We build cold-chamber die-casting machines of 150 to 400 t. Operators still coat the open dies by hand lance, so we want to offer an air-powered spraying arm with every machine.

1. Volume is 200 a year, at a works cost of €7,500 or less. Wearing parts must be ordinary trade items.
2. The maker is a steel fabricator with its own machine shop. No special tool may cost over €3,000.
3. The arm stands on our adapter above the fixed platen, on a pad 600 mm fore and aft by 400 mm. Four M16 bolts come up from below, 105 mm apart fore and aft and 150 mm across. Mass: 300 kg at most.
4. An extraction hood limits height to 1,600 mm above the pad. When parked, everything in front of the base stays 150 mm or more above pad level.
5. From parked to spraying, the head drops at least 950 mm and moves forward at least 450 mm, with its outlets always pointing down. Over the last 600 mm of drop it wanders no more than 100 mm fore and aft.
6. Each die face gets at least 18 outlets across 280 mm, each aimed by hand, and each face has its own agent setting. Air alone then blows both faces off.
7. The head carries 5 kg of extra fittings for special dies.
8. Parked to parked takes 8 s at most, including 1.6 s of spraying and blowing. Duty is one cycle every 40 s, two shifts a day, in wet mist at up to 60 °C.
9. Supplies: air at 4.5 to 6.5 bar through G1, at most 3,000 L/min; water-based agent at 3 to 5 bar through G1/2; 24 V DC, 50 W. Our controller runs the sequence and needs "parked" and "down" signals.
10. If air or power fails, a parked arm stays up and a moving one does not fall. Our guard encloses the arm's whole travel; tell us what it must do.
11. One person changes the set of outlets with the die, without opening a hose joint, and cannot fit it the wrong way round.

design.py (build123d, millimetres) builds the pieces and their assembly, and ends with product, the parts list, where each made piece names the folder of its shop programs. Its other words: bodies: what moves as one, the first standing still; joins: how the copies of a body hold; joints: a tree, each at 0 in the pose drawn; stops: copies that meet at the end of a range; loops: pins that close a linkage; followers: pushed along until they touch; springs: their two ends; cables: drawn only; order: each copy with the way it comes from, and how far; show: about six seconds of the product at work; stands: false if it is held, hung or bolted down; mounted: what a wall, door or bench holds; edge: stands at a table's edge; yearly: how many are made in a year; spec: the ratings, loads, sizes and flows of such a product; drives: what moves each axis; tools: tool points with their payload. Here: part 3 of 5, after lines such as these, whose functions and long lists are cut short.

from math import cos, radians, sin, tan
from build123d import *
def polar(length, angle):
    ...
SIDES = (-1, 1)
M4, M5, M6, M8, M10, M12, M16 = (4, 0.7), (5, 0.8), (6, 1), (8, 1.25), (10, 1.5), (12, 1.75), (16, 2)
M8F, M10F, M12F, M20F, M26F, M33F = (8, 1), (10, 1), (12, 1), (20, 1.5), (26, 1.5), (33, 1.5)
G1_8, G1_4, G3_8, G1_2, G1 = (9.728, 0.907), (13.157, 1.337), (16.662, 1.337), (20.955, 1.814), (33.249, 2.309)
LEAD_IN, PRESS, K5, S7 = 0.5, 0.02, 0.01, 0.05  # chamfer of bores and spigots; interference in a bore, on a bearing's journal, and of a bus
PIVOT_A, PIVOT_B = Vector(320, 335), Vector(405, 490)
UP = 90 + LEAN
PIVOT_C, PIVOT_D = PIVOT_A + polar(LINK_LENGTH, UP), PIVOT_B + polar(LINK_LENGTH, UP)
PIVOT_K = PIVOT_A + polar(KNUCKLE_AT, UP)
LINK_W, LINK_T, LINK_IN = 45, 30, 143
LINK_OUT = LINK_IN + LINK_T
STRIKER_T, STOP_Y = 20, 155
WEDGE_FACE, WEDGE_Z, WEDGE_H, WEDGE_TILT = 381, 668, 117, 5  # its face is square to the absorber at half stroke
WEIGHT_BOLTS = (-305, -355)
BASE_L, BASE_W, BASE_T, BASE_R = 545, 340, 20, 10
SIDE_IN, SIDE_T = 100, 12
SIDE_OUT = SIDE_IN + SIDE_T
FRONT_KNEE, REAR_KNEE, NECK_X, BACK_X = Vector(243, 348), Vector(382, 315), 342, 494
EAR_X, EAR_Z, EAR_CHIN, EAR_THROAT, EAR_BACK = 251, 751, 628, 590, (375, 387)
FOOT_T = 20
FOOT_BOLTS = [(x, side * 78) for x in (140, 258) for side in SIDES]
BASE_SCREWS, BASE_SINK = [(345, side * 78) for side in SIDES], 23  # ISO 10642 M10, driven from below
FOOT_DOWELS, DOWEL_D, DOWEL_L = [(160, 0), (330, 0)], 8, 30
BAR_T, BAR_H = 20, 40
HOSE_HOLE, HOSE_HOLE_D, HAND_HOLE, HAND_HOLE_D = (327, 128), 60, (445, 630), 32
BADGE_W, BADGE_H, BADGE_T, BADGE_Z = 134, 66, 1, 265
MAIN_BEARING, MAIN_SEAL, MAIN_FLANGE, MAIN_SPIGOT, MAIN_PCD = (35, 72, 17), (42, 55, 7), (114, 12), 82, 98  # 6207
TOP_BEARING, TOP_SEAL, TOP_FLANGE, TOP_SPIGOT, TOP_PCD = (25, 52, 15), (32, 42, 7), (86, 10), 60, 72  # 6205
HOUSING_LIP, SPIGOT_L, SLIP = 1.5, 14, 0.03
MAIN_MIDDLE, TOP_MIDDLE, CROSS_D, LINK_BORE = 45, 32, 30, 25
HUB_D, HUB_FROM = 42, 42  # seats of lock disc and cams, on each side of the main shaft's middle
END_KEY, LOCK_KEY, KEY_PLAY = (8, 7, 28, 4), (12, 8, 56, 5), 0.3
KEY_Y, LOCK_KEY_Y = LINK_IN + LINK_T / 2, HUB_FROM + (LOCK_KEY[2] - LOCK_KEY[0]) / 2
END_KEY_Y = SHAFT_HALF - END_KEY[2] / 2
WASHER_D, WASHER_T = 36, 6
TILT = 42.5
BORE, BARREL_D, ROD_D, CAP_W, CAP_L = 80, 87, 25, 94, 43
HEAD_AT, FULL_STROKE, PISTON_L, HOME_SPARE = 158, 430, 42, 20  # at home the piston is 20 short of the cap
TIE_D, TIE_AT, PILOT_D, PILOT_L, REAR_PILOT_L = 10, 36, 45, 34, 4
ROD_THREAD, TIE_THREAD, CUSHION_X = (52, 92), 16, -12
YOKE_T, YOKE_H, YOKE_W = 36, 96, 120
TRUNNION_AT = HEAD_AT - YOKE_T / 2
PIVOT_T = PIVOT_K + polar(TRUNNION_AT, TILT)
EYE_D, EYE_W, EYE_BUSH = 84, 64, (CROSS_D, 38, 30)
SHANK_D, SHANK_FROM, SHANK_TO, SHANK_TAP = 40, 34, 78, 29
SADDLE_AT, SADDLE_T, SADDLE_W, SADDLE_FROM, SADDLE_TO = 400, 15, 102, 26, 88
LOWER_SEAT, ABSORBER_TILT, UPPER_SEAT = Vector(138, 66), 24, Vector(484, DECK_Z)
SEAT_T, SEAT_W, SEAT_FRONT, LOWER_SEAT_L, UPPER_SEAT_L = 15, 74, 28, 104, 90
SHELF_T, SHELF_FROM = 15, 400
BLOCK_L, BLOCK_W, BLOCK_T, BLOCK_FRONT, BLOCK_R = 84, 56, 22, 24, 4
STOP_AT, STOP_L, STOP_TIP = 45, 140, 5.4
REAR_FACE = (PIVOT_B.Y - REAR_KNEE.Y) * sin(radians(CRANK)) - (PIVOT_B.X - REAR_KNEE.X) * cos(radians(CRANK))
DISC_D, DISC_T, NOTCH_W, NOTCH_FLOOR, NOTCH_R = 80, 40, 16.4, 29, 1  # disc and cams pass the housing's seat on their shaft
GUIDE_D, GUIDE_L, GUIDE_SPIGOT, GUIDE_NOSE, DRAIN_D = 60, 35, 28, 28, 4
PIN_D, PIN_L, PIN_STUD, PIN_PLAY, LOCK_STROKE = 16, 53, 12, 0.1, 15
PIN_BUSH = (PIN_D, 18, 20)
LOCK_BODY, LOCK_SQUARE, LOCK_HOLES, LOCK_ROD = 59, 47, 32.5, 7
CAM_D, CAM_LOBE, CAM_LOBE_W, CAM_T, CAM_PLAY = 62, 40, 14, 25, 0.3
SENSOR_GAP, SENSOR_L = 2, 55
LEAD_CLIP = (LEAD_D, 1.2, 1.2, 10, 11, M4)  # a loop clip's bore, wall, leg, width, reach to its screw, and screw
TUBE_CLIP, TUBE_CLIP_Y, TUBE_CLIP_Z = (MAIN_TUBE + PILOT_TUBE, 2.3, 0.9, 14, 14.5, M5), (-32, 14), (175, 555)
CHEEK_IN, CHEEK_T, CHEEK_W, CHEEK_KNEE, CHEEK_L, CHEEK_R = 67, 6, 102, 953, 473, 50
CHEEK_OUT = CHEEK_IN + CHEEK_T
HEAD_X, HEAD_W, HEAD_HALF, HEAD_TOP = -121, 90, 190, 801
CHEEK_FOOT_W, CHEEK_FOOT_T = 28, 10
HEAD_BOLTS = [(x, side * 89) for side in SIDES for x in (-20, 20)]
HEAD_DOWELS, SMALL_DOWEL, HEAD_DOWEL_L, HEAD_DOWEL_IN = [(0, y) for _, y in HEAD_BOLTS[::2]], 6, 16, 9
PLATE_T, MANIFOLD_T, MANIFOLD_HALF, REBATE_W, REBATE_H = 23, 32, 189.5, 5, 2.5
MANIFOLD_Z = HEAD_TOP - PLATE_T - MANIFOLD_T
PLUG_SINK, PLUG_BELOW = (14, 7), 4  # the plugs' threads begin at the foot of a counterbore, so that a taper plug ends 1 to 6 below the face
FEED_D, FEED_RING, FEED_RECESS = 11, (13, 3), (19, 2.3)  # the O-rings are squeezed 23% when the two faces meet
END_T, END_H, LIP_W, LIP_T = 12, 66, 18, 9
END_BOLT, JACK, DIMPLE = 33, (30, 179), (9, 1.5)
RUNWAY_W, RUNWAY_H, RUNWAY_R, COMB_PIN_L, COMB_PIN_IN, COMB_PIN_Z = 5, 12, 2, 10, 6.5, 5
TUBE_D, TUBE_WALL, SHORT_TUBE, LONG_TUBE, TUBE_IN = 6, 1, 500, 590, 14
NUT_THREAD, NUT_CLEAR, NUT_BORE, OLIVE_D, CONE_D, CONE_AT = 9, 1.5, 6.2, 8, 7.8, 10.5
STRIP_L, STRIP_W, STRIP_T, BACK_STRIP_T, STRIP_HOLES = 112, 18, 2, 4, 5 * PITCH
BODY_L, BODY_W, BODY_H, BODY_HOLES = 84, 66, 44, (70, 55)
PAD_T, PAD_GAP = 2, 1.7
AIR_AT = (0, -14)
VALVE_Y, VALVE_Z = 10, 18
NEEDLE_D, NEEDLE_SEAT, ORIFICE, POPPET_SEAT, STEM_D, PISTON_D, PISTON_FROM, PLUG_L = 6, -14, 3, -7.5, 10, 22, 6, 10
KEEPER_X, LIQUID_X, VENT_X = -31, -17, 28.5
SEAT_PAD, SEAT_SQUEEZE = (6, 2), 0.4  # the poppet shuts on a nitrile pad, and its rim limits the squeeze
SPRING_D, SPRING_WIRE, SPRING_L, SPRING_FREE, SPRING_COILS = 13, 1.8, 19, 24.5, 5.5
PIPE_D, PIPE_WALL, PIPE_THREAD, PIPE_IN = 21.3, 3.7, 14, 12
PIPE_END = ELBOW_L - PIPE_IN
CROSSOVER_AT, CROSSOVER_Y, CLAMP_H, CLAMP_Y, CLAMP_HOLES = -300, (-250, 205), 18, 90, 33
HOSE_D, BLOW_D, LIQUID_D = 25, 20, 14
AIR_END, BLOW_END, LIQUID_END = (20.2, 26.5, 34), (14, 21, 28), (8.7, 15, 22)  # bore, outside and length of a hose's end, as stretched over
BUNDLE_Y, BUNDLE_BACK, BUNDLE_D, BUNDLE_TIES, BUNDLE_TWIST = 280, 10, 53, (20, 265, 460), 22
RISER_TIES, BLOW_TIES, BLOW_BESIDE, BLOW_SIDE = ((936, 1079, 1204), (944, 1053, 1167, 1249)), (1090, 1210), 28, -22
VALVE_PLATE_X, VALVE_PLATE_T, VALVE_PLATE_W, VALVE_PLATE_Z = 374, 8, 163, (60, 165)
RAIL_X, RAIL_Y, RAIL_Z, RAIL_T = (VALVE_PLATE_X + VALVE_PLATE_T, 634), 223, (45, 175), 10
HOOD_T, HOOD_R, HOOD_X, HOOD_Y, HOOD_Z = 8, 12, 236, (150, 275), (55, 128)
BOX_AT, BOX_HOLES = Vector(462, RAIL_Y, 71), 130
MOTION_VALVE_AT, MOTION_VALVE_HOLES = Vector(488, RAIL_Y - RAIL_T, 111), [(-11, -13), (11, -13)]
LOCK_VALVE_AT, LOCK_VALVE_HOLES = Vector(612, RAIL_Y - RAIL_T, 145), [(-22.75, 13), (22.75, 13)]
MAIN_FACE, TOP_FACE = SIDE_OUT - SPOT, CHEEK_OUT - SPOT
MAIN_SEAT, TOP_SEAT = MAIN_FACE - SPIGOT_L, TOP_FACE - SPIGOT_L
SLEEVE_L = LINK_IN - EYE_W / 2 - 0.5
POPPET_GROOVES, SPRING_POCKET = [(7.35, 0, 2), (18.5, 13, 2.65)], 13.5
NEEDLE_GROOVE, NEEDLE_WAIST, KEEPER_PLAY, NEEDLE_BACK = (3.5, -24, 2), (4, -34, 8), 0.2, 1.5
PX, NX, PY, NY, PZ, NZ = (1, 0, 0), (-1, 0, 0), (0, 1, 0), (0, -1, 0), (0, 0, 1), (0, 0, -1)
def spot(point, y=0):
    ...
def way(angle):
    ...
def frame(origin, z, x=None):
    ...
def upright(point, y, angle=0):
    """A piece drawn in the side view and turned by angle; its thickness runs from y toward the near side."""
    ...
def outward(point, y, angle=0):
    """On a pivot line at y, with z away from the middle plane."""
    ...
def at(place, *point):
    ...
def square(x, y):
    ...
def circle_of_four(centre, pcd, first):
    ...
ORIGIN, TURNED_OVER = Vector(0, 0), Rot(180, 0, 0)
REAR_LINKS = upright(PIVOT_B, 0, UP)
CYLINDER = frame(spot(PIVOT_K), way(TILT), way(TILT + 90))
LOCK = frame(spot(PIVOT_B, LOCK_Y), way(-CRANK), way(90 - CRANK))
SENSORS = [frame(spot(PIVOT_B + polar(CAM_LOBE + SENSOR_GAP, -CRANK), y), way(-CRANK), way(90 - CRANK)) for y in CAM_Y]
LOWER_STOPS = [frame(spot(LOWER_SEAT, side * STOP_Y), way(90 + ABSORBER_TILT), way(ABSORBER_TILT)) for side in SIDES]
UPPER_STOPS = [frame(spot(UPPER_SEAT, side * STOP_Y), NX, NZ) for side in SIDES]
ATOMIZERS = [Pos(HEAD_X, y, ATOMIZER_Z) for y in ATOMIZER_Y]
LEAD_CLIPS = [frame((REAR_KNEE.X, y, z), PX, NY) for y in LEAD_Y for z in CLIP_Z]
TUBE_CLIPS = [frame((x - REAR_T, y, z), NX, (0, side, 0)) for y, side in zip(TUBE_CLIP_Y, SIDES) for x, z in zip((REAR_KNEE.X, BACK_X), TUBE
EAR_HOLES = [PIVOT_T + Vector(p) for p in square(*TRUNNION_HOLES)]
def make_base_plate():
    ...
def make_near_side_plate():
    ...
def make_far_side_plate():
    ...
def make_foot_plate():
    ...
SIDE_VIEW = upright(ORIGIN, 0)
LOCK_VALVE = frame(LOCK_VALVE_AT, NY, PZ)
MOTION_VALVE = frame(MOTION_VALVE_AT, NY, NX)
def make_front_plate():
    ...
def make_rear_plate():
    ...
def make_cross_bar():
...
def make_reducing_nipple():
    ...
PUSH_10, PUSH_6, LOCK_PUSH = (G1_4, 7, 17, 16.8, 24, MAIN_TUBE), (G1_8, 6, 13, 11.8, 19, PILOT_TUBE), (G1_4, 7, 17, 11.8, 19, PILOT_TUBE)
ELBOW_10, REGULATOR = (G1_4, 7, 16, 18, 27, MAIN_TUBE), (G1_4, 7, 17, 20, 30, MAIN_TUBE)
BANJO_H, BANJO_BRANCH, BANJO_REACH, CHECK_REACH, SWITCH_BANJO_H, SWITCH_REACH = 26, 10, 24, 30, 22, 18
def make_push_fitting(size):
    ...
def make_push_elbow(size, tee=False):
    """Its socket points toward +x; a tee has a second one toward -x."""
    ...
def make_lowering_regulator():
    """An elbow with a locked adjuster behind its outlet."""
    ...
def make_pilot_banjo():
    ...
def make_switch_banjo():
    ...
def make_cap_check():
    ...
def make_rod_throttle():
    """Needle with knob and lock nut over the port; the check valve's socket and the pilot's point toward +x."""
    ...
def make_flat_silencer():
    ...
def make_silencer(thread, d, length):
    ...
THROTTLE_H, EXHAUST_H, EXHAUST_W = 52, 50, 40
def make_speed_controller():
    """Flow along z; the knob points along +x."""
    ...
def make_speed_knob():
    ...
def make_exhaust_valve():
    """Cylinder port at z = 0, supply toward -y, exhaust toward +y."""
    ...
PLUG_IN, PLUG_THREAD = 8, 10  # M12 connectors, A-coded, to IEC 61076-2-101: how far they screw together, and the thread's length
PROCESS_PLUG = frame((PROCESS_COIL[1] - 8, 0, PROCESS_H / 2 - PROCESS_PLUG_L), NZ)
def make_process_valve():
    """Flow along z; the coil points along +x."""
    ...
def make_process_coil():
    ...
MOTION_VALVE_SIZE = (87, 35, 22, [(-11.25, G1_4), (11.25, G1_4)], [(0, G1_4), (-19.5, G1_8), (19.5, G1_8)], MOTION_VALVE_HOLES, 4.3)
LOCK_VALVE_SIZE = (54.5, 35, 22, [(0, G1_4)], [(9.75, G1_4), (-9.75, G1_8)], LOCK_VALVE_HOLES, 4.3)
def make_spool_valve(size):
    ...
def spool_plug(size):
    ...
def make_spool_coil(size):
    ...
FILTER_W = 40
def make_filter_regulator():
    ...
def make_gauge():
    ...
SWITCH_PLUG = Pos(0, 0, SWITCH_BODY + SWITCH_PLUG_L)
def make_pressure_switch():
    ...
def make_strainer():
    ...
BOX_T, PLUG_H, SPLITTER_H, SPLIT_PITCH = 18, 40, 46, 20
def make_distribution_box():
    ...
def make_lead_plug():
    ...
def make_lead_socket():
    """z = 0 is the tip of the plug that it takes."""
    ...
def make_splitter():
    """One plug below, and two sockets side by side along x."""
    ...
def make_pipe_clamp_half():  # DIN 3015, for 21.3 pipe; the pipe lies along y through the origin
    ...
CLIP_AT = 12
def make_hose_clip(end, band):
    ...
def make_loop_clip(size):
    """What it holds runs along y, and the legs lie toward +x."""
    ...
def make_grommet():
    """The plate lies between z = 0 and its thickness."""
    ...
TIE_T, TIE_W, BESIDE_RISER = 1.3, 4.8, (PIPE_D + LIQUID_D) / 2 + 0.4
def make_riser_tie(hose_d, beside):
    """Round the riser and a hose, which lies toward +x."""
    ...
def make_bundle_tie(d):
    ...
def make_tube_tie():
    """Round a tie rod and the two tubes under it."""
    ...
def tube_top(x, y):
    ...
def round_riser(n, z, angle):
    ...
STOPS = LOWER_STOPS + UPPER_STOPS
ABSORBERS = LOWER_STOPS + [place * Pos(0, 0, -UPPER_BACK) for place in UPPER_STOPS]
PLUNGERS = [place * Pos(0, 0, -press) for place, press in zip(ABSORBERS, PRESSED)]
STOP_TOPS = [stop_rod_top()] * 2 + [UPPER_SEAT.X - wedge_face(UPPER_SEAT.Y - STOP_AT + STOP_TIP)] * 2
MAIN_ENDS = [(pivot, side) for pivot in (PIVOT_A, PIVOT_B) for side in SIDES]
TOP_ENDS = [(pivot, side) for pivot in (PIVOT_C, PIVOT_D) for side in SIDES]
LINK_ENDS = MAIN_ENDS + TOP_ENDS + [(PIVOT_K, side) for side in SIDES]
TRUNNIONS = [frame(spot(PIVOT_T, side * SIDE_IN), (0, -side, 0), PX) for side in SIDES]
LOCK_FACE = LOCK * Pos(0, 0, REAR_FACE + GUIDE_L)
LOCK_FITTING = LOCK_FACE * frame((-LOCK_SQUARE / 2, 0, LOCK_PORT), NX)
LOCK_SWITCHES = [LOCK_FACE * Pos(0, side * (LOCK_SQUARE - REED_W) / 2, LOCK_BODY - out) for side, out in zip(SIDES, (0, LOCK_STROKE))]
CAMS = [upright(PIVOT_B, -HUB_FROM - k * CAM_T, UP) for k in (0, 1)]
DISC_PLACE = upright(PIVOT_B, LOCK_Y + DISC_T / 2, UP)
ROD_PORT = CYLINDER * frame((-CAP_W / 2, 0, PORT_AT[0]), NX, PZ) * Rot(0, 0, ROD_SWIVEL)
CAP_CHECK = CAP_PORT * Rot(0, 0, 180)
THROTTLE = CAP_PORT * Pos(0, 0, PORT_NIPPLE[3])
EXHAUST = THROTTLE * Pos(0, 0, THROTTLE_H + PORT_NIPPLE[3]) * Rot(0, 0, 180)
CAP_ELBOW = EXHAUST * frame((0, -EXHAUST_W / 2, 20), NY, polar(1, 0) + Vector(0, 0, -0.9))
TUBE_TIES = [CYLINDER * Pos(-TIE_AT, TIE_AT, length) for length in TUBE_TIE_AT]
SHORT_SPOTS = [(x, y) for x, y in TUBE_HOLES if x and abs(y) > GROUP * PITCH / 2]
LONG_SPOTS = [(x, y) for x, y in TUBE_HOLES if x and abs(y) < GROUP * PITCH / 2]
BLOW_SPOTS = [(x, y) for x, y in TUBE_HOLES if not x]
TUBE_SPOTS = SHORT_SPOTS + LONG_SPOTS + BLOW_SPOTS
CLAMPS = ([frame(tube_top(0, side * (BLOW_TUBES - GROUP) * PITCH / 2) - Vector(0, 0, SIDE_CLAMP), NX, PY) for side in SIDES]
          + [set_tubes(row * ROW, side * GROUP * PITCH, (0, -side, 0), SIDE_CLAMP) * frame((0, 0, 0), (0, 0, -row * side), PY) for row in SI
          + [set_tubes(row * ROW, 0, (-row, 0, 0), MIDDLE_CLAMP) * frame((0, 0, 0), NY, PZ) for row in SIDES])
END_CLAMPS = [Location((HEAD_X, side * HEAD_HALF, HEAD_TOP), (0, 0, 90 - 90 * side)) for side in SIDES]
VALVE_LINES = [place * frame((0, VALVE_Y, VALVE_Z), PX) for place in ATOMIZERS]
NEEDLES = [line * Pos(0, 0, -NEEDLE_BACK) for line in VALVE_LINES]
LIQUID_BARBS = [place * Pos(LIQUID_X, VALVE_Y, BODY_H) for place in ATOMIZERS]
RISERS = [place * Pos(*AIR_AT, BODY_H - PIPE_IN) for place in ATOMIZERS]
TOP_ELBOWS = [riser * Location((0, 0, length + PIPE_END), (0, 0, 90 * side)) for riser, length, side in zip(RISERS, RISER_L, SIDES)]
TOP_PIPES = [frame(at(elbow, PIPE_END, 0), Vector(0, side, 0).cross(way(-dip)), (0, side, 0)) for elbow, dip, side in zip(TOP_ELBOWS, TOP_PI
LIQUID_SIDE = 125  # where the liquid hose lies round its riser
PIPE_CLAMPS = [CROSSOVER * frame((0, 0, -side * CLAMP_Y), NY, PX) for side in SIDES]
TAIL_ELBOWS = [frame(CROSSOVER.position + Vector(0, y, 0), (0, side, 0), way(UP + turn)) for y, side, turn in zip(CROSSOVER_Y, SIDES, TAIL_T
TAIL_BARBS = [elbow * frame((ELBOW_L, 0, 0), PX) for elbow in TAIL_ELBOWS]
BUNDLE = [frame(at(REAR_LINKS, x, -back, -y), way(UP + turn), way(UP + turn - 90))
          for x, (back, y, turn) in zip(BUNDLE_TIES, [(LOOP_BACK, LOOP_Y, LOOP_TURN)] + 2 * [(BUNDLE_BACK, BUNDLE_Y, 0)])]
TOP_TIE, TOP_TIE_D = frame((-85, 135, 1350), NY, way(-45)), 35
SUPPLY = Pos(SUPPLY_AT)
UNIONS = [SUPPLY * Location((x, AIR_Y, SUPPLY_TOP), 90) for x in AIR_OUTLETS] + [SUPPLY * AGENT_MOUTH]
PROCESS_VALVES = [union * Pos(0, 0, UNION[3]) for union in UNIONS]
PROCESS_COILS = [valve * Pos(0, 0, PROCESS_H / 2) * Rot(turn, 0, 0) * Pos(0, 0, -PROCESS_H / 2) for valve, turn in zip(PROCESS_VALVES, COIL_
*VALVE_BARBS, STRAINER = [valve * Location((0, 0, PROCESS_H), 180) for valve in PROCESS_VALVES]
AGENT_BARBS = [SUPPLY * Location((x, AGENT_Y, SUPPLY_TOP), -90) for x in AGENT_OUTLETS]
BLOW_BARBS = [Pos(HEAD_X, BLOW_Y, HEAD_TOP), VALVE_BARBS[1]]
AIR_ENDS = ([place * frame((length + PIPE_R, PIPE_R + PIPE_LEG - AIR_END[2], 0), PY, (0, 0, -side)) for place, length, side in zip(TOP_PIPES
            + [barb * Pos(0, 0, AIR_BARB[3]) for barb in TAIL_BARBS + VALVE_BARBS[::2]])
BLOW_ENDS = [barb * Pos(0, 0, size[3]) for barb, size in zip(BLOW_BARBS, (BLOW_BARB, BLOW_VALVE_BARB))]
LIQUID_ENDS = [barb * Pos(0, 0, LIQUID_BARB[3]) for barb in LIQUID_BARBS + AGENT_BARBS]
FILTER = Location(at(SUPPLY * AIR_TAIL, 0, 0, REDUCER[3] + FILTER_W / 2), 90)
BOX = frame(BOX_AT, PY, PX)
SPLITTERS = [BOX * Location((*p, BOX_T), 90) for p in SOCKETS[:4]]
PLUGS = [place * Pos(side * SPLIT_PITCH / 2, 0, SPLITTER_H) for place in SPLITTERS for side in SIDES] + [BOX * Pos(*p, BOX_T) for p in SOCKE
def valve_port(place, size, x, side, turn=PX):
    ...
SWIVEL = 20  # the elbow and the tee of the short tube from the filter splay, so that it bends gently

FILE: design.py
MOTION_COILS = [MOTION_VALVE, MOTION_VALVE * Rot(0, 0, 180)]
BANJOS = [valve_port(MOTION_VALVE, MOTION_VALVE_SIZE, x, 1, PZ) for x, _ in MOTION_VALVE_SIZE[3]]  # on the cap line and the rod line
SWITCH_BANJO = BANJOS[1] * Pos(0, 0, BANJO_H)
PRESSURE_SWITCH = SWITCH_BANJO * frame((SWITCH_REACH, 0, BANJO_BRANCH), PX)
CAP_LINE, ROD_LINE = BANJOS[0] * Location((0, 0, BANJO_H), 10), SWITCH_BANJO * Location((0, 0, SWITCH_BANJO_H), 90)
MOTION_INLET, LOCK_OUTLET = valve_port(MOTION_VALVE, MOTION_VALVE_SIZE, 0, -1), valve_port(LOCK_VALVE, LOCK_VALVE_SIZE, 0, 1)
SUPPLY_TEE = valve_port(LOCK_VALVE, LOCK_VALVE_SIZE, LOCK_VALVE_SIZE[4][0][0], -1, way(180 - SWIVEL))
BIG_ELBOWS = [FILTER * frame((0, -FILTER_W / 2, 0), NY, way(SWIVEL - 90)), CAP_ELBOW, ROD_LINE]
# At the tips of the M12 plugs: lowering and raising coils, lock coil, pressure switch, and the four process coils
LEAD_SOCKETS = ([coil * spool_plug(MOTION_VALVE_SIZE) for coil in MOTION_COILS] + [LOCK_VALVE * spool_plug(LOCK_VALVE_SIZE), PRESSURE_SWITCH * SWITCH_PLUG]
                + [coil * PROCESS_PLUG for coil in PROCESS_COILS])
SILENCERS = [valve_port(valve, size, x, -1) for valve, size in ((MOTION_VALVE, MOTION_VALVE_SIZE), (LOCK_VALVE, LOCK_VALVE_SIZE)) for x, _ in size[4][1:]]


def copies(places, piece):
    return [place * piece for place in places]


if __name__ == "__main__":
    assembly = Compound(children=[
        Pos(0, 0, 0) * make_base_plate(),  # Base plate-1
        *copies([Pos(*p, BASE_T - DOWEL_L / 2) for p in FOOT_DOWELS], make_dowel(DOWEL_D, DOWEL_L)),  # Dowel
        Pos(0, 0, BASE_T) * make_foot_plate(),  # Foot plate-1
        *copies([Pos(*p, BASE_T + FOOT_T) for p in FOOT_BOLTS], make_hex_bolt(10, 35)),  # Foot bolt
        *copies([frame((*p, (BASE_SINK - SUNK_HEAD[10]) / 2), NZ) for p in BASE_SCREWS], make_countersunk_screw(10, 35)),  # Base screw
        upright(ORIGIN, -SIDE_IN) * make_near_side_plate(),  # Near side plate-1
        upright(ORIGIN, SIDE_OUT) * make_far_side_plate(),  # Far side plate-1
        SIDE_VIEW * make_front_plate(),  # Front plate-1
        SIDE_VIEW * make_rear_plate(),  # Rear plate-1
        Pos(EAR_X - BAR_T / 2, 0, EAR_Z - BAR_H / 2) * make_cross_bar(),  # Cross bar-1
        *copies([LOWER_STOPS[0] * TURNED_OVER, LOWER_STOPS[1] * Pos(0, 0, -SEAT_T)], make_lower_seat()),  # Lower seat
        *copies([UPPER_STOPS[0] * Pos(0, 0, -SEAT_T), UPPER_STOPS[1] * TURNED_OVER], make_upper_seat()),  # Upper seat
        *copies([Pos(SHELF_FROM, side * (SIDE_OUT + SEAT_W / 2), UPPER_SEAT.Y + SEAT_FRONT - UPPER_SEAT_L - SHELF_T) for side in SIDES], make_shelf()),  # Shelf
        frame((VALVE_PLATE_X, 0, 0), PX, PY) * make_valve_plate(),  # Valve plate-1
        upright(ORIGIN, RAIL_Y) * make_valve_rail(),  # Valve rail-1
        upright(ORIGIN, sum(HOOD_Y) / 2) * make_hood(),  # Hood-1
        frame((FRONT_KNEE.X, 0, BADGE_Z), NX, NY) * make_badge(),  # Badge-1

        *copies([outward(p, side * MAIN_FACE) for p, side in MAIN_ENDS], make_main_housing()),  # Main housing
        *copies([outward(p, side * (MAIN_FACE + MAIN_FLANGE[1])) for pivot, side in MAIN_ENDS for p in circle_of_four(pivot, MAIN_PCD, 0)], make_hex_bolt(8, 20)),  # Housing bolt
        *copies([outward(p, side * MAIN_SEAT) for p, side in MAIN_ENDS], make_inner_ring(MAIN_BEARING)),  # Main inner ring
        *copies([outward(p, side * MAIN_SEAT) for p, side in MAIN_ENDS], make_outer_ring(MAIN_BEARING)),  # Main outer ring
        *copies([outward(p, side * (MAIN_FACE + MAIN_FLANGE[1] - HOUSING_LIP - MAIN_SEAL[2])) for p, side in MAIN_ENDS], make_lip_seal(MAIN_SEAL)),  # Main seal
        *copies([outward(p, side * (MAIN_SEAT + MAIN_BEARING[2])) for p, side in MAIN_ENDS], make_main_spacer()),  # Main spacer
        *copies([outward(p, 0, UP) for p in (PIVOT_A, PIVOT_B)], make_main_shaft()),  # Main shaft
        *copies([outward(p, side * TOP_FACE) for p, side in TOP_ENDS], make_top_housing()),  # Top housing

        *copies([outward(p, side * (TOP_FACE + TOP_FLANGE[1] - TOP_SINK[1])) for pivot, side in TOP_ENDS for p in circle_of_four(pivot, TOP_PCD, 45)], make_cap_screw(5, 10)),  # Housing screw
        *copies([outward(p, side * TOP_SEAT) for p, side in TOP_ENDS], make_inner_ring(TOP_BEARING)),  # Top inner ring
        *copies([outward(p, side * TOP_SEAT) for p, side in TOP_ENDS], make_outer_ring(TOP_BEARING)),  # Top outer ring
        *copies([outward(p, side * (TOP_FACE + TOP_FLANGE[1] - HOUSING_LIP - TOP_SEAL[2])) for p, side in TOP_ENDS], make_lip_seal(TOP_SEAL)),  # Top seal
        *copies([outward(p, side * (TOP_SEAT + TOP_BEARING[2])) for p, side in TOP_ENDS], make_top_spacer()),  # Top spacer
        *copies([outward(p, 0, UP + 180) for p in (PIVOT_C, PIVOT_D)], make_top_shaft()),  # Top shaft
        *copies([frame(spot(p + polar(LINK_BORE / 2 - END_KEY[3], angle), side * END_KEY_Y), way(angle), (0, side, 0))
                 for ends, angle in ((MAIN_ENDS, UP), (TOP_ENDS, UP + 180)) for p, side in ends], make_key(END_KEY, square_end=True)),  # Link key
        *copies([outward(p, side * LINK_OUT) for p, side in LINK_ENDS], make_end_washer()),  # End washer
        *copies([outward(p, side * (LINK_OUT + WASHER_T)) for p, side in LINK_ENDS], make_hex_bolt(10, 25)),  # End bolt

        *copies([upright(PIVOT_A, y, UP) for y in (-LINK_IN, LINK_OUT)], make_front_link()),  # Front link
        *copies([upright(PIVOT_A, side * STOP_Y + STRIKER_T / 2, UP) for side in SIDES], make_striker()),  # Striker
        *copies([upright(PIVOT_B, y, UP) for y in (-LINK_IN, LINK_OUT)], make_rear_link()),  # Rear link
        *copies([upright(Vector(WEDGE_FACE, WEDGE_Z), side * STOP_Y + STRIKER_T / 2) for side in SIDES], make_wedge()),  # Wedge
        *copies([frame(at(tie, 0, LINK_OUT - BUNDLE_Y), PY, way(UP - 90)) for tie in BUNDLE[1:]], make_hose_post()),  # Hose post
        REAR_LINKS * make_counterweight(),  # Counterweight-1
        *copies([REAR_LINKS * frame((x, LINK_W / 2, -side * KEY_Y), PY) for side in SIDES for x in WEIGHT_BOLTS], make_hex_bolt(12, 70)),  # Weight bolt
        outward(PIVOT_K, 0) * make_cross_shaft(),  # Cross shaft-1
        *copies([outward(PIVOT_K, side * (LINK_IN - SLEEVE_L - 0.2)) for side in SIDES], make_sleeve()),  # Sleeve

        upright(PIVOT_K, EYE_W / 2, TILT) * make_knuckle_eye(),  # Knuckle eye-1
        CYLINDER * Pos(0, 0, SHANK_FROM) * make_knuckle_shank(),  # Knuckle shank-1
        *copies([outward(PIVOT_K, side * (EYE_W / 2 - EYE_BUSH[2])) for side in SIDES], make_ring(EYE_BUSH[0], EYE_BUSH[1] + S7, EYE_BUSH[2])),  # Knuckle bush
        CYLINDER * Pos(0, 0, SHANK_TO) * make_nut(M20F[0], 30, 10),  # Rod nut-1
        CYLINDER * make_piston_rod(),  # Piston rod-1
        CYLINDER * make_cylinder_head(),  # Cylinder head-1
        CYLINDER * make_cylinder_barrel(),  # Cylinder barrel-1
        CYLINDER * make_cylinder_cap(),  # Cylinder cap-1
        *copies([CYLINDER * Pos(*p) for p in square(2 * TIE_AT, 2 * TIE_AT)], make_tie_rod()),  # Tie rod
        *copies([CYLINDER * frame((CUSHION_X, CAP_W / 2, z), PY) for z in PORT_AT], make_cushion_screw()),  # Cushion screw
        CYLINDER * Pos(0, 0, TRUNNION_AT) * make_yoke(),  # Yoke-1
        *copies([CYLINDER * frame((*p, HEAD_AT - YOKE_T), NZ) for p in square(2 * TIE_AT, 2 * TIE_AT)], make_cap_screw(10, 50)),  # Yoke screw
        *copies([outward(PIVOT_T, side * YOKE_W / 2) for side in SIDES], make_flanged_bush()),  # Trunnion bush
        *copies(TRUNNIONS, make_trunnion()),  # Trunnion
        *copies([outward(p, side * SIDE_OUT) for side in SIDES for p in EAR_HOLES], make_countersunk_screw(8, 20)),  # Trunnion screw
        *copies(TRUNNIONS, make_trunnion_pin()),  # Trunnion pin
        *copies([place * PIN_SCREW for place in TRUNNIONS], make_set_screw(6, 12)),  # Pin screw
        CYLINDER * Pos(0, 0, SADDLE_AT) * make_saddle(),  # Saddle-1
        *copies([CYLINDER * frame((TIE_AT, side * (TIE_AT + TIE_D / 2 + 10), SADDLE_AT + SADDLE_T / 2), (0, side, 0)) for side in SIDES], make_set_screw(6, 10)),  # Saddle screw
        ROD_PORT * make_rod_throttle(),  # Rod throttle-1
        CAP_CHECK * make_cap_check(),  # Cap check-1
        THROTTLE * Pos(0, 0, THROTTLE_H) * make_nipple(PORT_NIPPLE),  # Port nipple-1
        THROTTLE * make_speed_controller(),  # Speed controller-1
        THROTTLE * frame((0, 0, THROTTLE_H / 2), PX) * make_speed_knob(),  # Speed knob-1
        EXHAUST * make_exhaust_valve(),  # Exhaust valve-1
        EXHAUST * frame((0, EXHAUST_W / 2, EXHAUST_H - 14), PY) * make_silencer(G3_8, 26, 110),  # Exhaust silencer-1
        *copies(TUBE_TIES, make_tube_tie()),  # Tube tie
        *copies(TUBE_CLIPS, make_loop_clip(TUBE_CLIP)),  # Tube clip
        *copies([clip * Pos(TUBE_CLIP[4], 0, 2 * TUBE_CLIP[2]) for clip in TUBE_CLIPS], make_cap_screw(5, 10)),  # Tube clip screw
        outward(Vector(HOSE_HOLE), SIDE_IN) * make_grommet(),  # Grommet-1

        *copies(STOPS, make_absorber_block()),  # Absorber block
        *copies(ABSORBERS, make_absorber_body()),  # Absorber body
        *copies(ABSORBERS, make_absorber_nose()),  # Absorber nose
        *copies(PLUNGERS, make_absorber_rod()),  # Absorber rod
        *copies(PLUNGERS, make_absorber_button()),  # Absorber button
        *copies([place * Pos(0, 0, -SEAT_T) * TURNED_OVER for place in STOPS], make_nut(M33F[0], 41, 10)),  # Absorber nut
        *copies([place * Pos(STOP_AT, 0, top) for place, top in zip(STOPS, STOP_TOPS)], make_stop_rod()),  # Stop rod
        *copies([place * Pos(STOP_AT, 0, BLOCK_T) for place in STOPS], make_nut(M12[0], 18, 6)),  # Stop nut

        DISC_PLACE * make_lock_disc(),  # Lock disc-1
        *copies([frame(spot(PIVOT_B + polar(HUB_D / 2 - LOCK_KEY[3], UP), side * LOCK_KEY_Y), way(UP), PY) for side in SIDES], make_key(LOCK_KEY)),  # Lock key
        DISC_PLACE * frame((HUB_D / 2 - LOCK_KEY[3] + LOCK_KEY[1] + 12, 0, DISC_T / 2), PX) * make_set_screw(8, 12),  # Disc screw-1
        CAMS[0] * make_switch_cam(),  # Switch cam-1
        CAMS[1] * make_down_cam(),  # Down cam-1
        *copies([cam * CAM_HOLE for cam in CAMS], make_set_screw(6, 10)),  # Cam screw
        LOCK * Pos(0, 0, REAR_FACE) * make_lock_guide(),  # Lock guide-1
        *copies([LOCK * Pos(0, 0, REAR_FACE - GUIDE_NOSE + k * PIN_BUSH[2]) for k in (0, 1)], make_ring(PIN_D, PIN_BUSH[1] + S7, PIN_BUSH[2])),  # Pin bush
        LOCK_FACE * Pos(0, 0, -LOCK_ROD - LOCK_STROKE - PIN_L) * make_lock_pin(),  # Lock pin-1
        LOCK_FACE * make_lock_cylinder(),  # Lock cylinder-1
        *copies(LOCK_SWITCHES, make_lock_switch()),  # Lock switch
        LOCK_FACE * make_lock_rod(),  # Lock rod-1
        *copies([LOCK_FACE * Pos(*p, LOCK_BODY) for p in square(LOCK_HOLES, LOCK_HOLES)], make_cap_screw(5, 100)),  # Lock screw
        *copies(SENSORS, make_sensor()),  # Proximity switch
        *copies([place * Pos(0, 0, REAR_FACE - CAM_LOBE - SENSOR_GAP) for place in SENSORS], make_nut(M12F[0], 17, 4)),  # Switch nut
        *copies(LEAD_CLIPS, make_loop_clip(LEAD_CLIP)),  # Lead clip
        *copies([clip * Pos(LEAD_CLIP[4], 0, 2 * LEAD_CLIP[2]) for clip in LEAD_CLIPS], make_cap_screw(4, 10)),  # Clip screw

        upright(ORIGIN, -CHEEK_IN) * make_cheek(),  # Cheek-1
        upright(ORIGIN, CHEEK_OUT) * make_far_cheek(),  # Far cheek-1
        *copies([Location((HEAD_X, side * CHEEK_OUT, HEAD_TOP), (0, 0, 90 - 90 * side)) for side in SIDES], make_cheek_foot()),  # Cheek foot
        SIDE_VIEW * make_carrier_cover(),  # Carrier cover-1
        *copies([Pos(HEAD_X + x, y, HEAD_TOP + CHEEK_FOOT_T) for x, y in HEAD_BOLTS], make_cap_screw(8, 25)),  # Head screw
        Pos(HEAD_X, 0, HEAD_TOP) * make_head_plate(),  # Head plate-1
        *copies([Pos(HEAD_X + x, y, HEAD_TOP - HEAD_DOWEL_IN) for x, y in HEAD_DOWELS], make_dowel(SMALL_DOWEL, HEAD_DOWEL_L)),  # Head dowel
        Pos(HEAD_X, 0, MANIFOLD_Z) * make_manifold(),  # Manifold-1
        *copies([Pos(HEAD_X, 0, MANIFOLD_Z) * end * Pos(0, 0, -PLUG_BELOW) for end in GALLERY_ENDS] + [SUPPLY * AGENT_TAIL], make_gallery_plug()),  # Gallery plug
        *copies([Pos(HEAD_X + x, y, MANIFOLD_Z + MANIFOLD_T - FEED_RECESS[1] / 2) for x, y in INLETS], make_o_ring(*FEED_RING)),  # Feed O-ring
        *copies(END_CLAMPS, make_end_clamp()),  # End clamp
        *copies([place * COMB_PIN * Pos(0, 0, -COMB_PIN_IN) for place in END_CLAMPS], make_dowel(SMALL_DOWEL, COMB_PIN_L)),  # Comb pin
        *copies([place * frame((side * END_BOLT, END_T, -PLATE_T / 2), PY) for place in END_CLAMPS for side in SIDES], make_hex_bolt(8, 25)),  # Clamp bolt
        *copies([frame((HEAD_X + x, y, MANIFOLD_Z + DIMPLE[1] - 35), NZ) for x, y in JACKS], make_hex_bolt(8, 35)),  # Jack screw
        *copies([frame((HEAD_X + x, y, HEAD_TOP - END_H), NZ, PX) for x, y in JACKS], make_nut(M8[0], 13, 4)),  # Jack nut
        *copies([frame((HEAD_X + x, y, MANIFOLD_Z - NUT_CLEAR), NZ, PX) for x, y in TUBE_SPOTS], make_tube_nut()),  # Tube nut
        *copies([Pos(HEAD_X + x, y, MANIFOLD_Z) for x, y in TUBE_SPOTS], make_olive()),  # Olive
        *copies([frame(tube_top(x, y), NX if y > 0 else PX, NZ) for x, y in SHORT_SPOTS], make_short_tube()),  # Short tube
        *copies([frame(tube_top(x, y), PY if x > 0 else NY, NZ) for x, y in LONG_SPOTS], make_long_tube()),  # Long tube
        *copies([frame(tube_top(x, y), NZ) for x, y in BLOW_SPOTS], make_blow_tube()),  # Blow tube
        *copies([place * Pos(0, 0, TUBE_D / 2) for place in CLAMPS], make_clamp_strip()),  # Clamp strip
        *copies([place * Pos(0, 0, -TUBE_D / 2 - BACK_STRIP_T) for place in CLAMPS], make_back_strip()),  # Back strip
        *copies([place * Pos(side * STRIP_HOLES / 2, 0, TUBE_D / 2 + STRIP_T) for place in CLAMPS for side in SIDES], make_button_screw()),  # Strip screw

        *copies(ATOMIZERS, make_atomizer_body()),  # Atomizer body
        *copies([place * Pos(0, 0, -(PAD_T + PAD_GAP) / 2) for place in ATOMIZERS], make_atomizer_gasket()),  # Atomizer gasket
        *copies([place * Pos(*p, BODY_H) for place in ATOMIZERS for p in square(*BODY_HOLES)], make_cap_screw(5, 55)),  # Atomizer screw
        *copies([place * Pos(*AIR_AT) for place in ATOMIZERS], make_air_nozzle()),  # Air nozzle
        *copies(VALVE_LINES, make_poppet()),  # Poppet
        *copies([line * Pos(0, 0, POPPET_SEAT - SEAT_SQUEEZE) for line in VALVE_LINES], make_seat_pad()),  # Seat pad
        *copies([line * Pos(0, 0, POPPET_GROOVES[0][1] + POPPET_GROOVES[0][2] / 2) for line in VALVE_LINES], make_o_ring(7, 1.5)),  # Stem O-ring
        *copies([line * Pos(0, 0, POPPET_GROOVES[1][1] + POPPET_GROOVES[1][2] / 2) for line in VALVE_LINES], make_o_ring(18, 2)),  # Piston O-ring
        *copies([line * Pos(0, 0, BODY_L / 2 - PLUG_L - SPRING_L) for line in VALVE_LINES], make_poppet_spring()),  # Poppet spring
        *copies([line * Pos(0, 0, BODY_L / 2) for line in VALVE_LINES], make_plug()),  # Spring plug
        *copies(NEEDLES, make_needle()),  # Needle
        *copies([line * Pos(0, 0, -BODY_L / 2) * TURNED_OVER for line in VALVE_LINES], make_nut(M8F[0], 13, 4)),  # Needle nut
        *copies([line * Pos(0, 0, NEEDLE_GROOVE[1] + NEEDLE_GROOVE[2] / 2) for line in NEEDLES], make_o_ring(3.5, 1.5)),  # Needle O-ring
        *copies([place * Pos(KEEPER_X, VALVE_Y, VALVE_Z + NEEDLE_WAIST[0] / 2 + KEEPER_PLAY + 20) for place in ATOMIZERS], make_set_screw(4, 20)),  # Keeper screw
        *copies([place * hole for place in ATOMIZERS for hole in CROSS_HOLES], make_set_screw(6, 6)),  # Pilot plug
        *copies(LIQUID_BARBS + AGENT_BARBS, make_barb(LIQUID_BARB)),  # Liquid barb
        BLOW_BARBS[0] * make_barb(BLOW_BARB),  # Blow barb-1

        RISERS[0] * make_near_riser(),  # Near riser-1
        RISERS[1] * make_far_riser(),  # Far riser-1
        TOP_PIPES[0] * make_near_top_pipe(),  # Near top pipe-1
        TOP_PIPES[1] * make_far_top_pipe(),  # Far top pipe-1
        frame(at(TAIL_ELBOWS[0], 0, 0, -PIPE_END), PY) * make_crossover_pipe(),  # Crossover pipe-1
        *copies(TOP_ELBOWS + TAIL_ELBOWS, make_pipe_elbow()),  # Pipe elbow
        *copies([place * turn for place in PIPE_CLAMPS for turn in (TURNED_OVER, Pos())], make_pipe_clamp_half()),  # Pipe clamp
        *copies([place * Pos(side * CLAMP_HOLES / 2, 0, CLAMP_H) for place in PIPE_CLAMPS for side in SIDES], make_cap_screw(6, 45)),  # Pipe clamp screw
        *copies(TAIL_BARBS + VALVE_BARBS[::2], make_barb(AIR_BARB)),  # Air barb
        *copies(AIR_ENDS, make_ring(*AIR_END)),  # Air hose end
        *copies([place * Pos(0, 0, CLIP_AT) for place in AIR_ENDS], make_hose_clip(AIR_END, 12)),  # Air hose clip
        *copies(BLOW_ENDS, make_ring(*BLOW_END)),  # Blow hose end
        *copies([place * Pos(0, 0, CLIP_AT) for place in BLOW_ENDS], make_hose_clip(BLOW_END, 12)),  # Blow hose clip
        *copies(LIQUID_ENDS, make_ring(*LIQUID_END)),  # Liquid hose end
        *copies([place * Pos(0, 0, CLIP_AT) for place in LIQUID_ENDS], make_hose_clip(LIQUID_END, 9)),  # Liquid hose clip
        *copies([round_riser(n, z, LIQUID_SIDE) for n, heights in enumerate(RISER_TIES) for z in heights], make_riser_tie(LIQUID_D, BESIDE_RISER)),  # Riser tie
        *copies([round_riser(0, z, BLOW_SIDE) for z in BLOW_TIES], make_riser_tie(BLOW_D, BLOW_BESIDE)),  # Blow tie
        *copies(BUNDLE, make_bundle_tie(BUNDLE_D)),  # Bundle tie
        TOP_TIE * make_bundle_tie(TOP_TIE_D),  # Top tie-1

        SUPPLY * make_supply_block(),  # Supply block-1
        *copies([SUPPLY * hole for hole in SUPPLY_HOLES], make_cap_screw(6, 85)),  # Supply screw
        *copies(UNIONS, make_nipple(UNION)),  # Valve union
        *copies(PROCESS_VALVES, make_process_valve()),  # Process valve
        *copies(PROCESS_COILS, make_process_coil()),  # Process coil
        BLOW_BARBS[1] * make_barb(BLOW_VALVE_BARB),  # Blow valve barb-1
        STRAINER * make_strainer(),  # Strainer-1
        SUPPLY * AIR_TAIL * make_reducing_nipple(),  # Filter nipple-1
        FILTER * make_filter_regulator(),  # Filter regulator-1
        FILTER * frame((FILTER_W / 2, 0, 0), PX) * make_gauge(),  # Gauge-1
        MOTION_VALVE * make_spool_valve(MOTION_VALVE_SIZE),  # Motion valve-1
        *copies(MOTION_COILS, make_spool_coil(MOTION_VALVE_SIZE)),  # Motion coil
        *copies([MOTION_VALVE * Pos(*p, MOTION_VALVE_SIZE[2]) for p in MOTION_VALVE_HOLES], make_cap_screw(4, 30)),  # Motion valve screw
        LOCK_VALVE * make_spool_valve(LOCK_VALVE_SIZE),  # Lock valve-1
        LOCK_VALVE * make_spool_coil(LOCK_VALVE_SIZE),  # Lock coil-1
        *copies([LOCK_VALVE * Pos(*p, LOCK_VALVE_SIZE[2]) for p in LOCK_VALVE_HOLES], make_cap_screw(4, 30)),  # Lock valve screw
        *copies(BANJOS, make_pilot_banjo()),  # Pilot banjo
        SWITCH_BANJO * make_switch_banjo(),  # Switch banjo-1
        PRESSURE_SWITCH * make_pressure_switch(),  # Pressure switch-1
        CAP_LINE * make_lowering_regulator(),  # Lowering regulator-1
        MOTION_INLET * make_push_fitting(PUSH_10),  # Large fitting-1
        LOCK_OUTLET * make_push_fitting(LOCK_PUSH),  # Lock valve fitting-1
        SUPPLY_TEE * make_push_elbow(ELBOW_10, tee=True),  # Supply tee-1
        *copies(BIG_ELBOWS, make_push_elbow(ELBOW_10)),  # Large elbow
        LOCK_FITTING * make_push_fitting(PUSH_6),  # Small fitting-1
        *copies(SILENCERS, make_flat_silencer()),  # Silencer
        BOX * make_distribution_box(),  # Distribution box-1
        *copies([BOX * Pos(side * BOX_HOLES / 2, 0, BOX_T) for side in SIDES], make_cap_screw(4, 25)),  # Box screw
        *copies(SPLITTERS, make_splitter()),  # Splitter

        *copies(PLUGS, make_lead_plug()),  # Lead plug
        *copies(LEAD_SOCKETS, make_lead_socket()),  # Lead socket
    ])


# The product

CREAM = "#e3e6d2 paint"


def names(piece, *numbers):
    return [f"{piece}-{n}" for n in numbers]


def upto(piece, last, first=1):
    return names(piece, *range(first, last + 1))


def made(name, material="mild steel S235", finish=CREAM, **more):
    return {name: {"folder": name.lower().replace(" ", "_"), "material": material, "finish": finish, **more}}


def unit(name, sold_as, material, finish, grams, *threads):
    return {name: {"bought": sold_as, "material": material, "finish": finish, "grams": grams, **({"threads": list(threads)} if threads else {})}}


def standard(name, size, finish="stainless steel"):
    return {name: {"bought": size, "finish": finish}}


def thread(size, male, start, end):
    start, end = [(0, 0, p) if isinstance(p, (int, float)) else tuple(p) for p in (start, end)]
    return {"male": male, "d": size[0], "pitch": size[1], "from": start, "to": end}


def stud(size):
    return thread(size[0], True, 0, -size[1])


def nipple_threads(size):
    return stud(size), thread(size[0], True, size[3], size[3] + size[1])


def plug_thread(tip):
    return thread(M12F, True, tip.position, at(tip, 0, 0, -PLUG_THREAD))


def spool_threads(size):
    return [thread(port, False, (x, side * size[1] / 2, size[2] / 2), (x, side * (size[1] / 2 - 8), size[2] / 2))
            for side, ports in ((1, size[3]), (-1, size[4])) for x, port in ports]


def pipe_threads(length):
    return [thread(G1_2, True, 0, PIPE_THREAD), thread(G1_2, True, length, length - PIPE_THREAD)]


def cylinder_threads(port, inner_face, sign):
    return [thread(G3_8, False, (-CAP_W / 2, 0, port), (12 - CAP_W / 2, 0, port)), thread(M10F, False, (CUSHION_X, CAP_W / 2, port), (CUSHION_X, CAP_W / 2 - 10, port)),
            *[thread(M10, False, (*p, inner_face), (*p, inner_face + sign * (TIE_THREAD + 2))) for p in square(2 * TIE_AT, 2 * TIE_AT)]]


AIR_CYLINDER = f"tie-rod air cylinder ISO 15552, {BORE} x {FULL_STROKE}, cushioned, rod 25, 2513 N at 5 bar"
LOCK_CYLINDER = "compact air cylinder 32 x 15, single acting, rod pushed out by its spring, inside thread M8, with reed switches for rod in and rod out on M12 leads"
ABSORBER = "hydraulic shock absorber M33 x 1.5, stroke 40, 200 J, spring return"
SPRAY_VALVE = "solenoid valve 2/2, G1/2, 24 V DC 10 W, closed at rest, M12 plug"
SPOOL_53 = "pneumatic solenoid valve 5/3, G1/4, sprung to its centre with both outlets vented, two coils 24 V DC 3 W, M12 plugs"
SPOOL_32 = "pneumatic solenoid valve 3/2, G1/4, 24 V DC 3 W, shut and vented at rest, M12 plug"
THROTTLE_VALVE = "one-way flow control valve G3/8 with knob"
STAINLESS, ALUMINIUM, BLACK = "stainless steel 304", "aluminium 6061-T6", "blackened steel"

pieces = {}
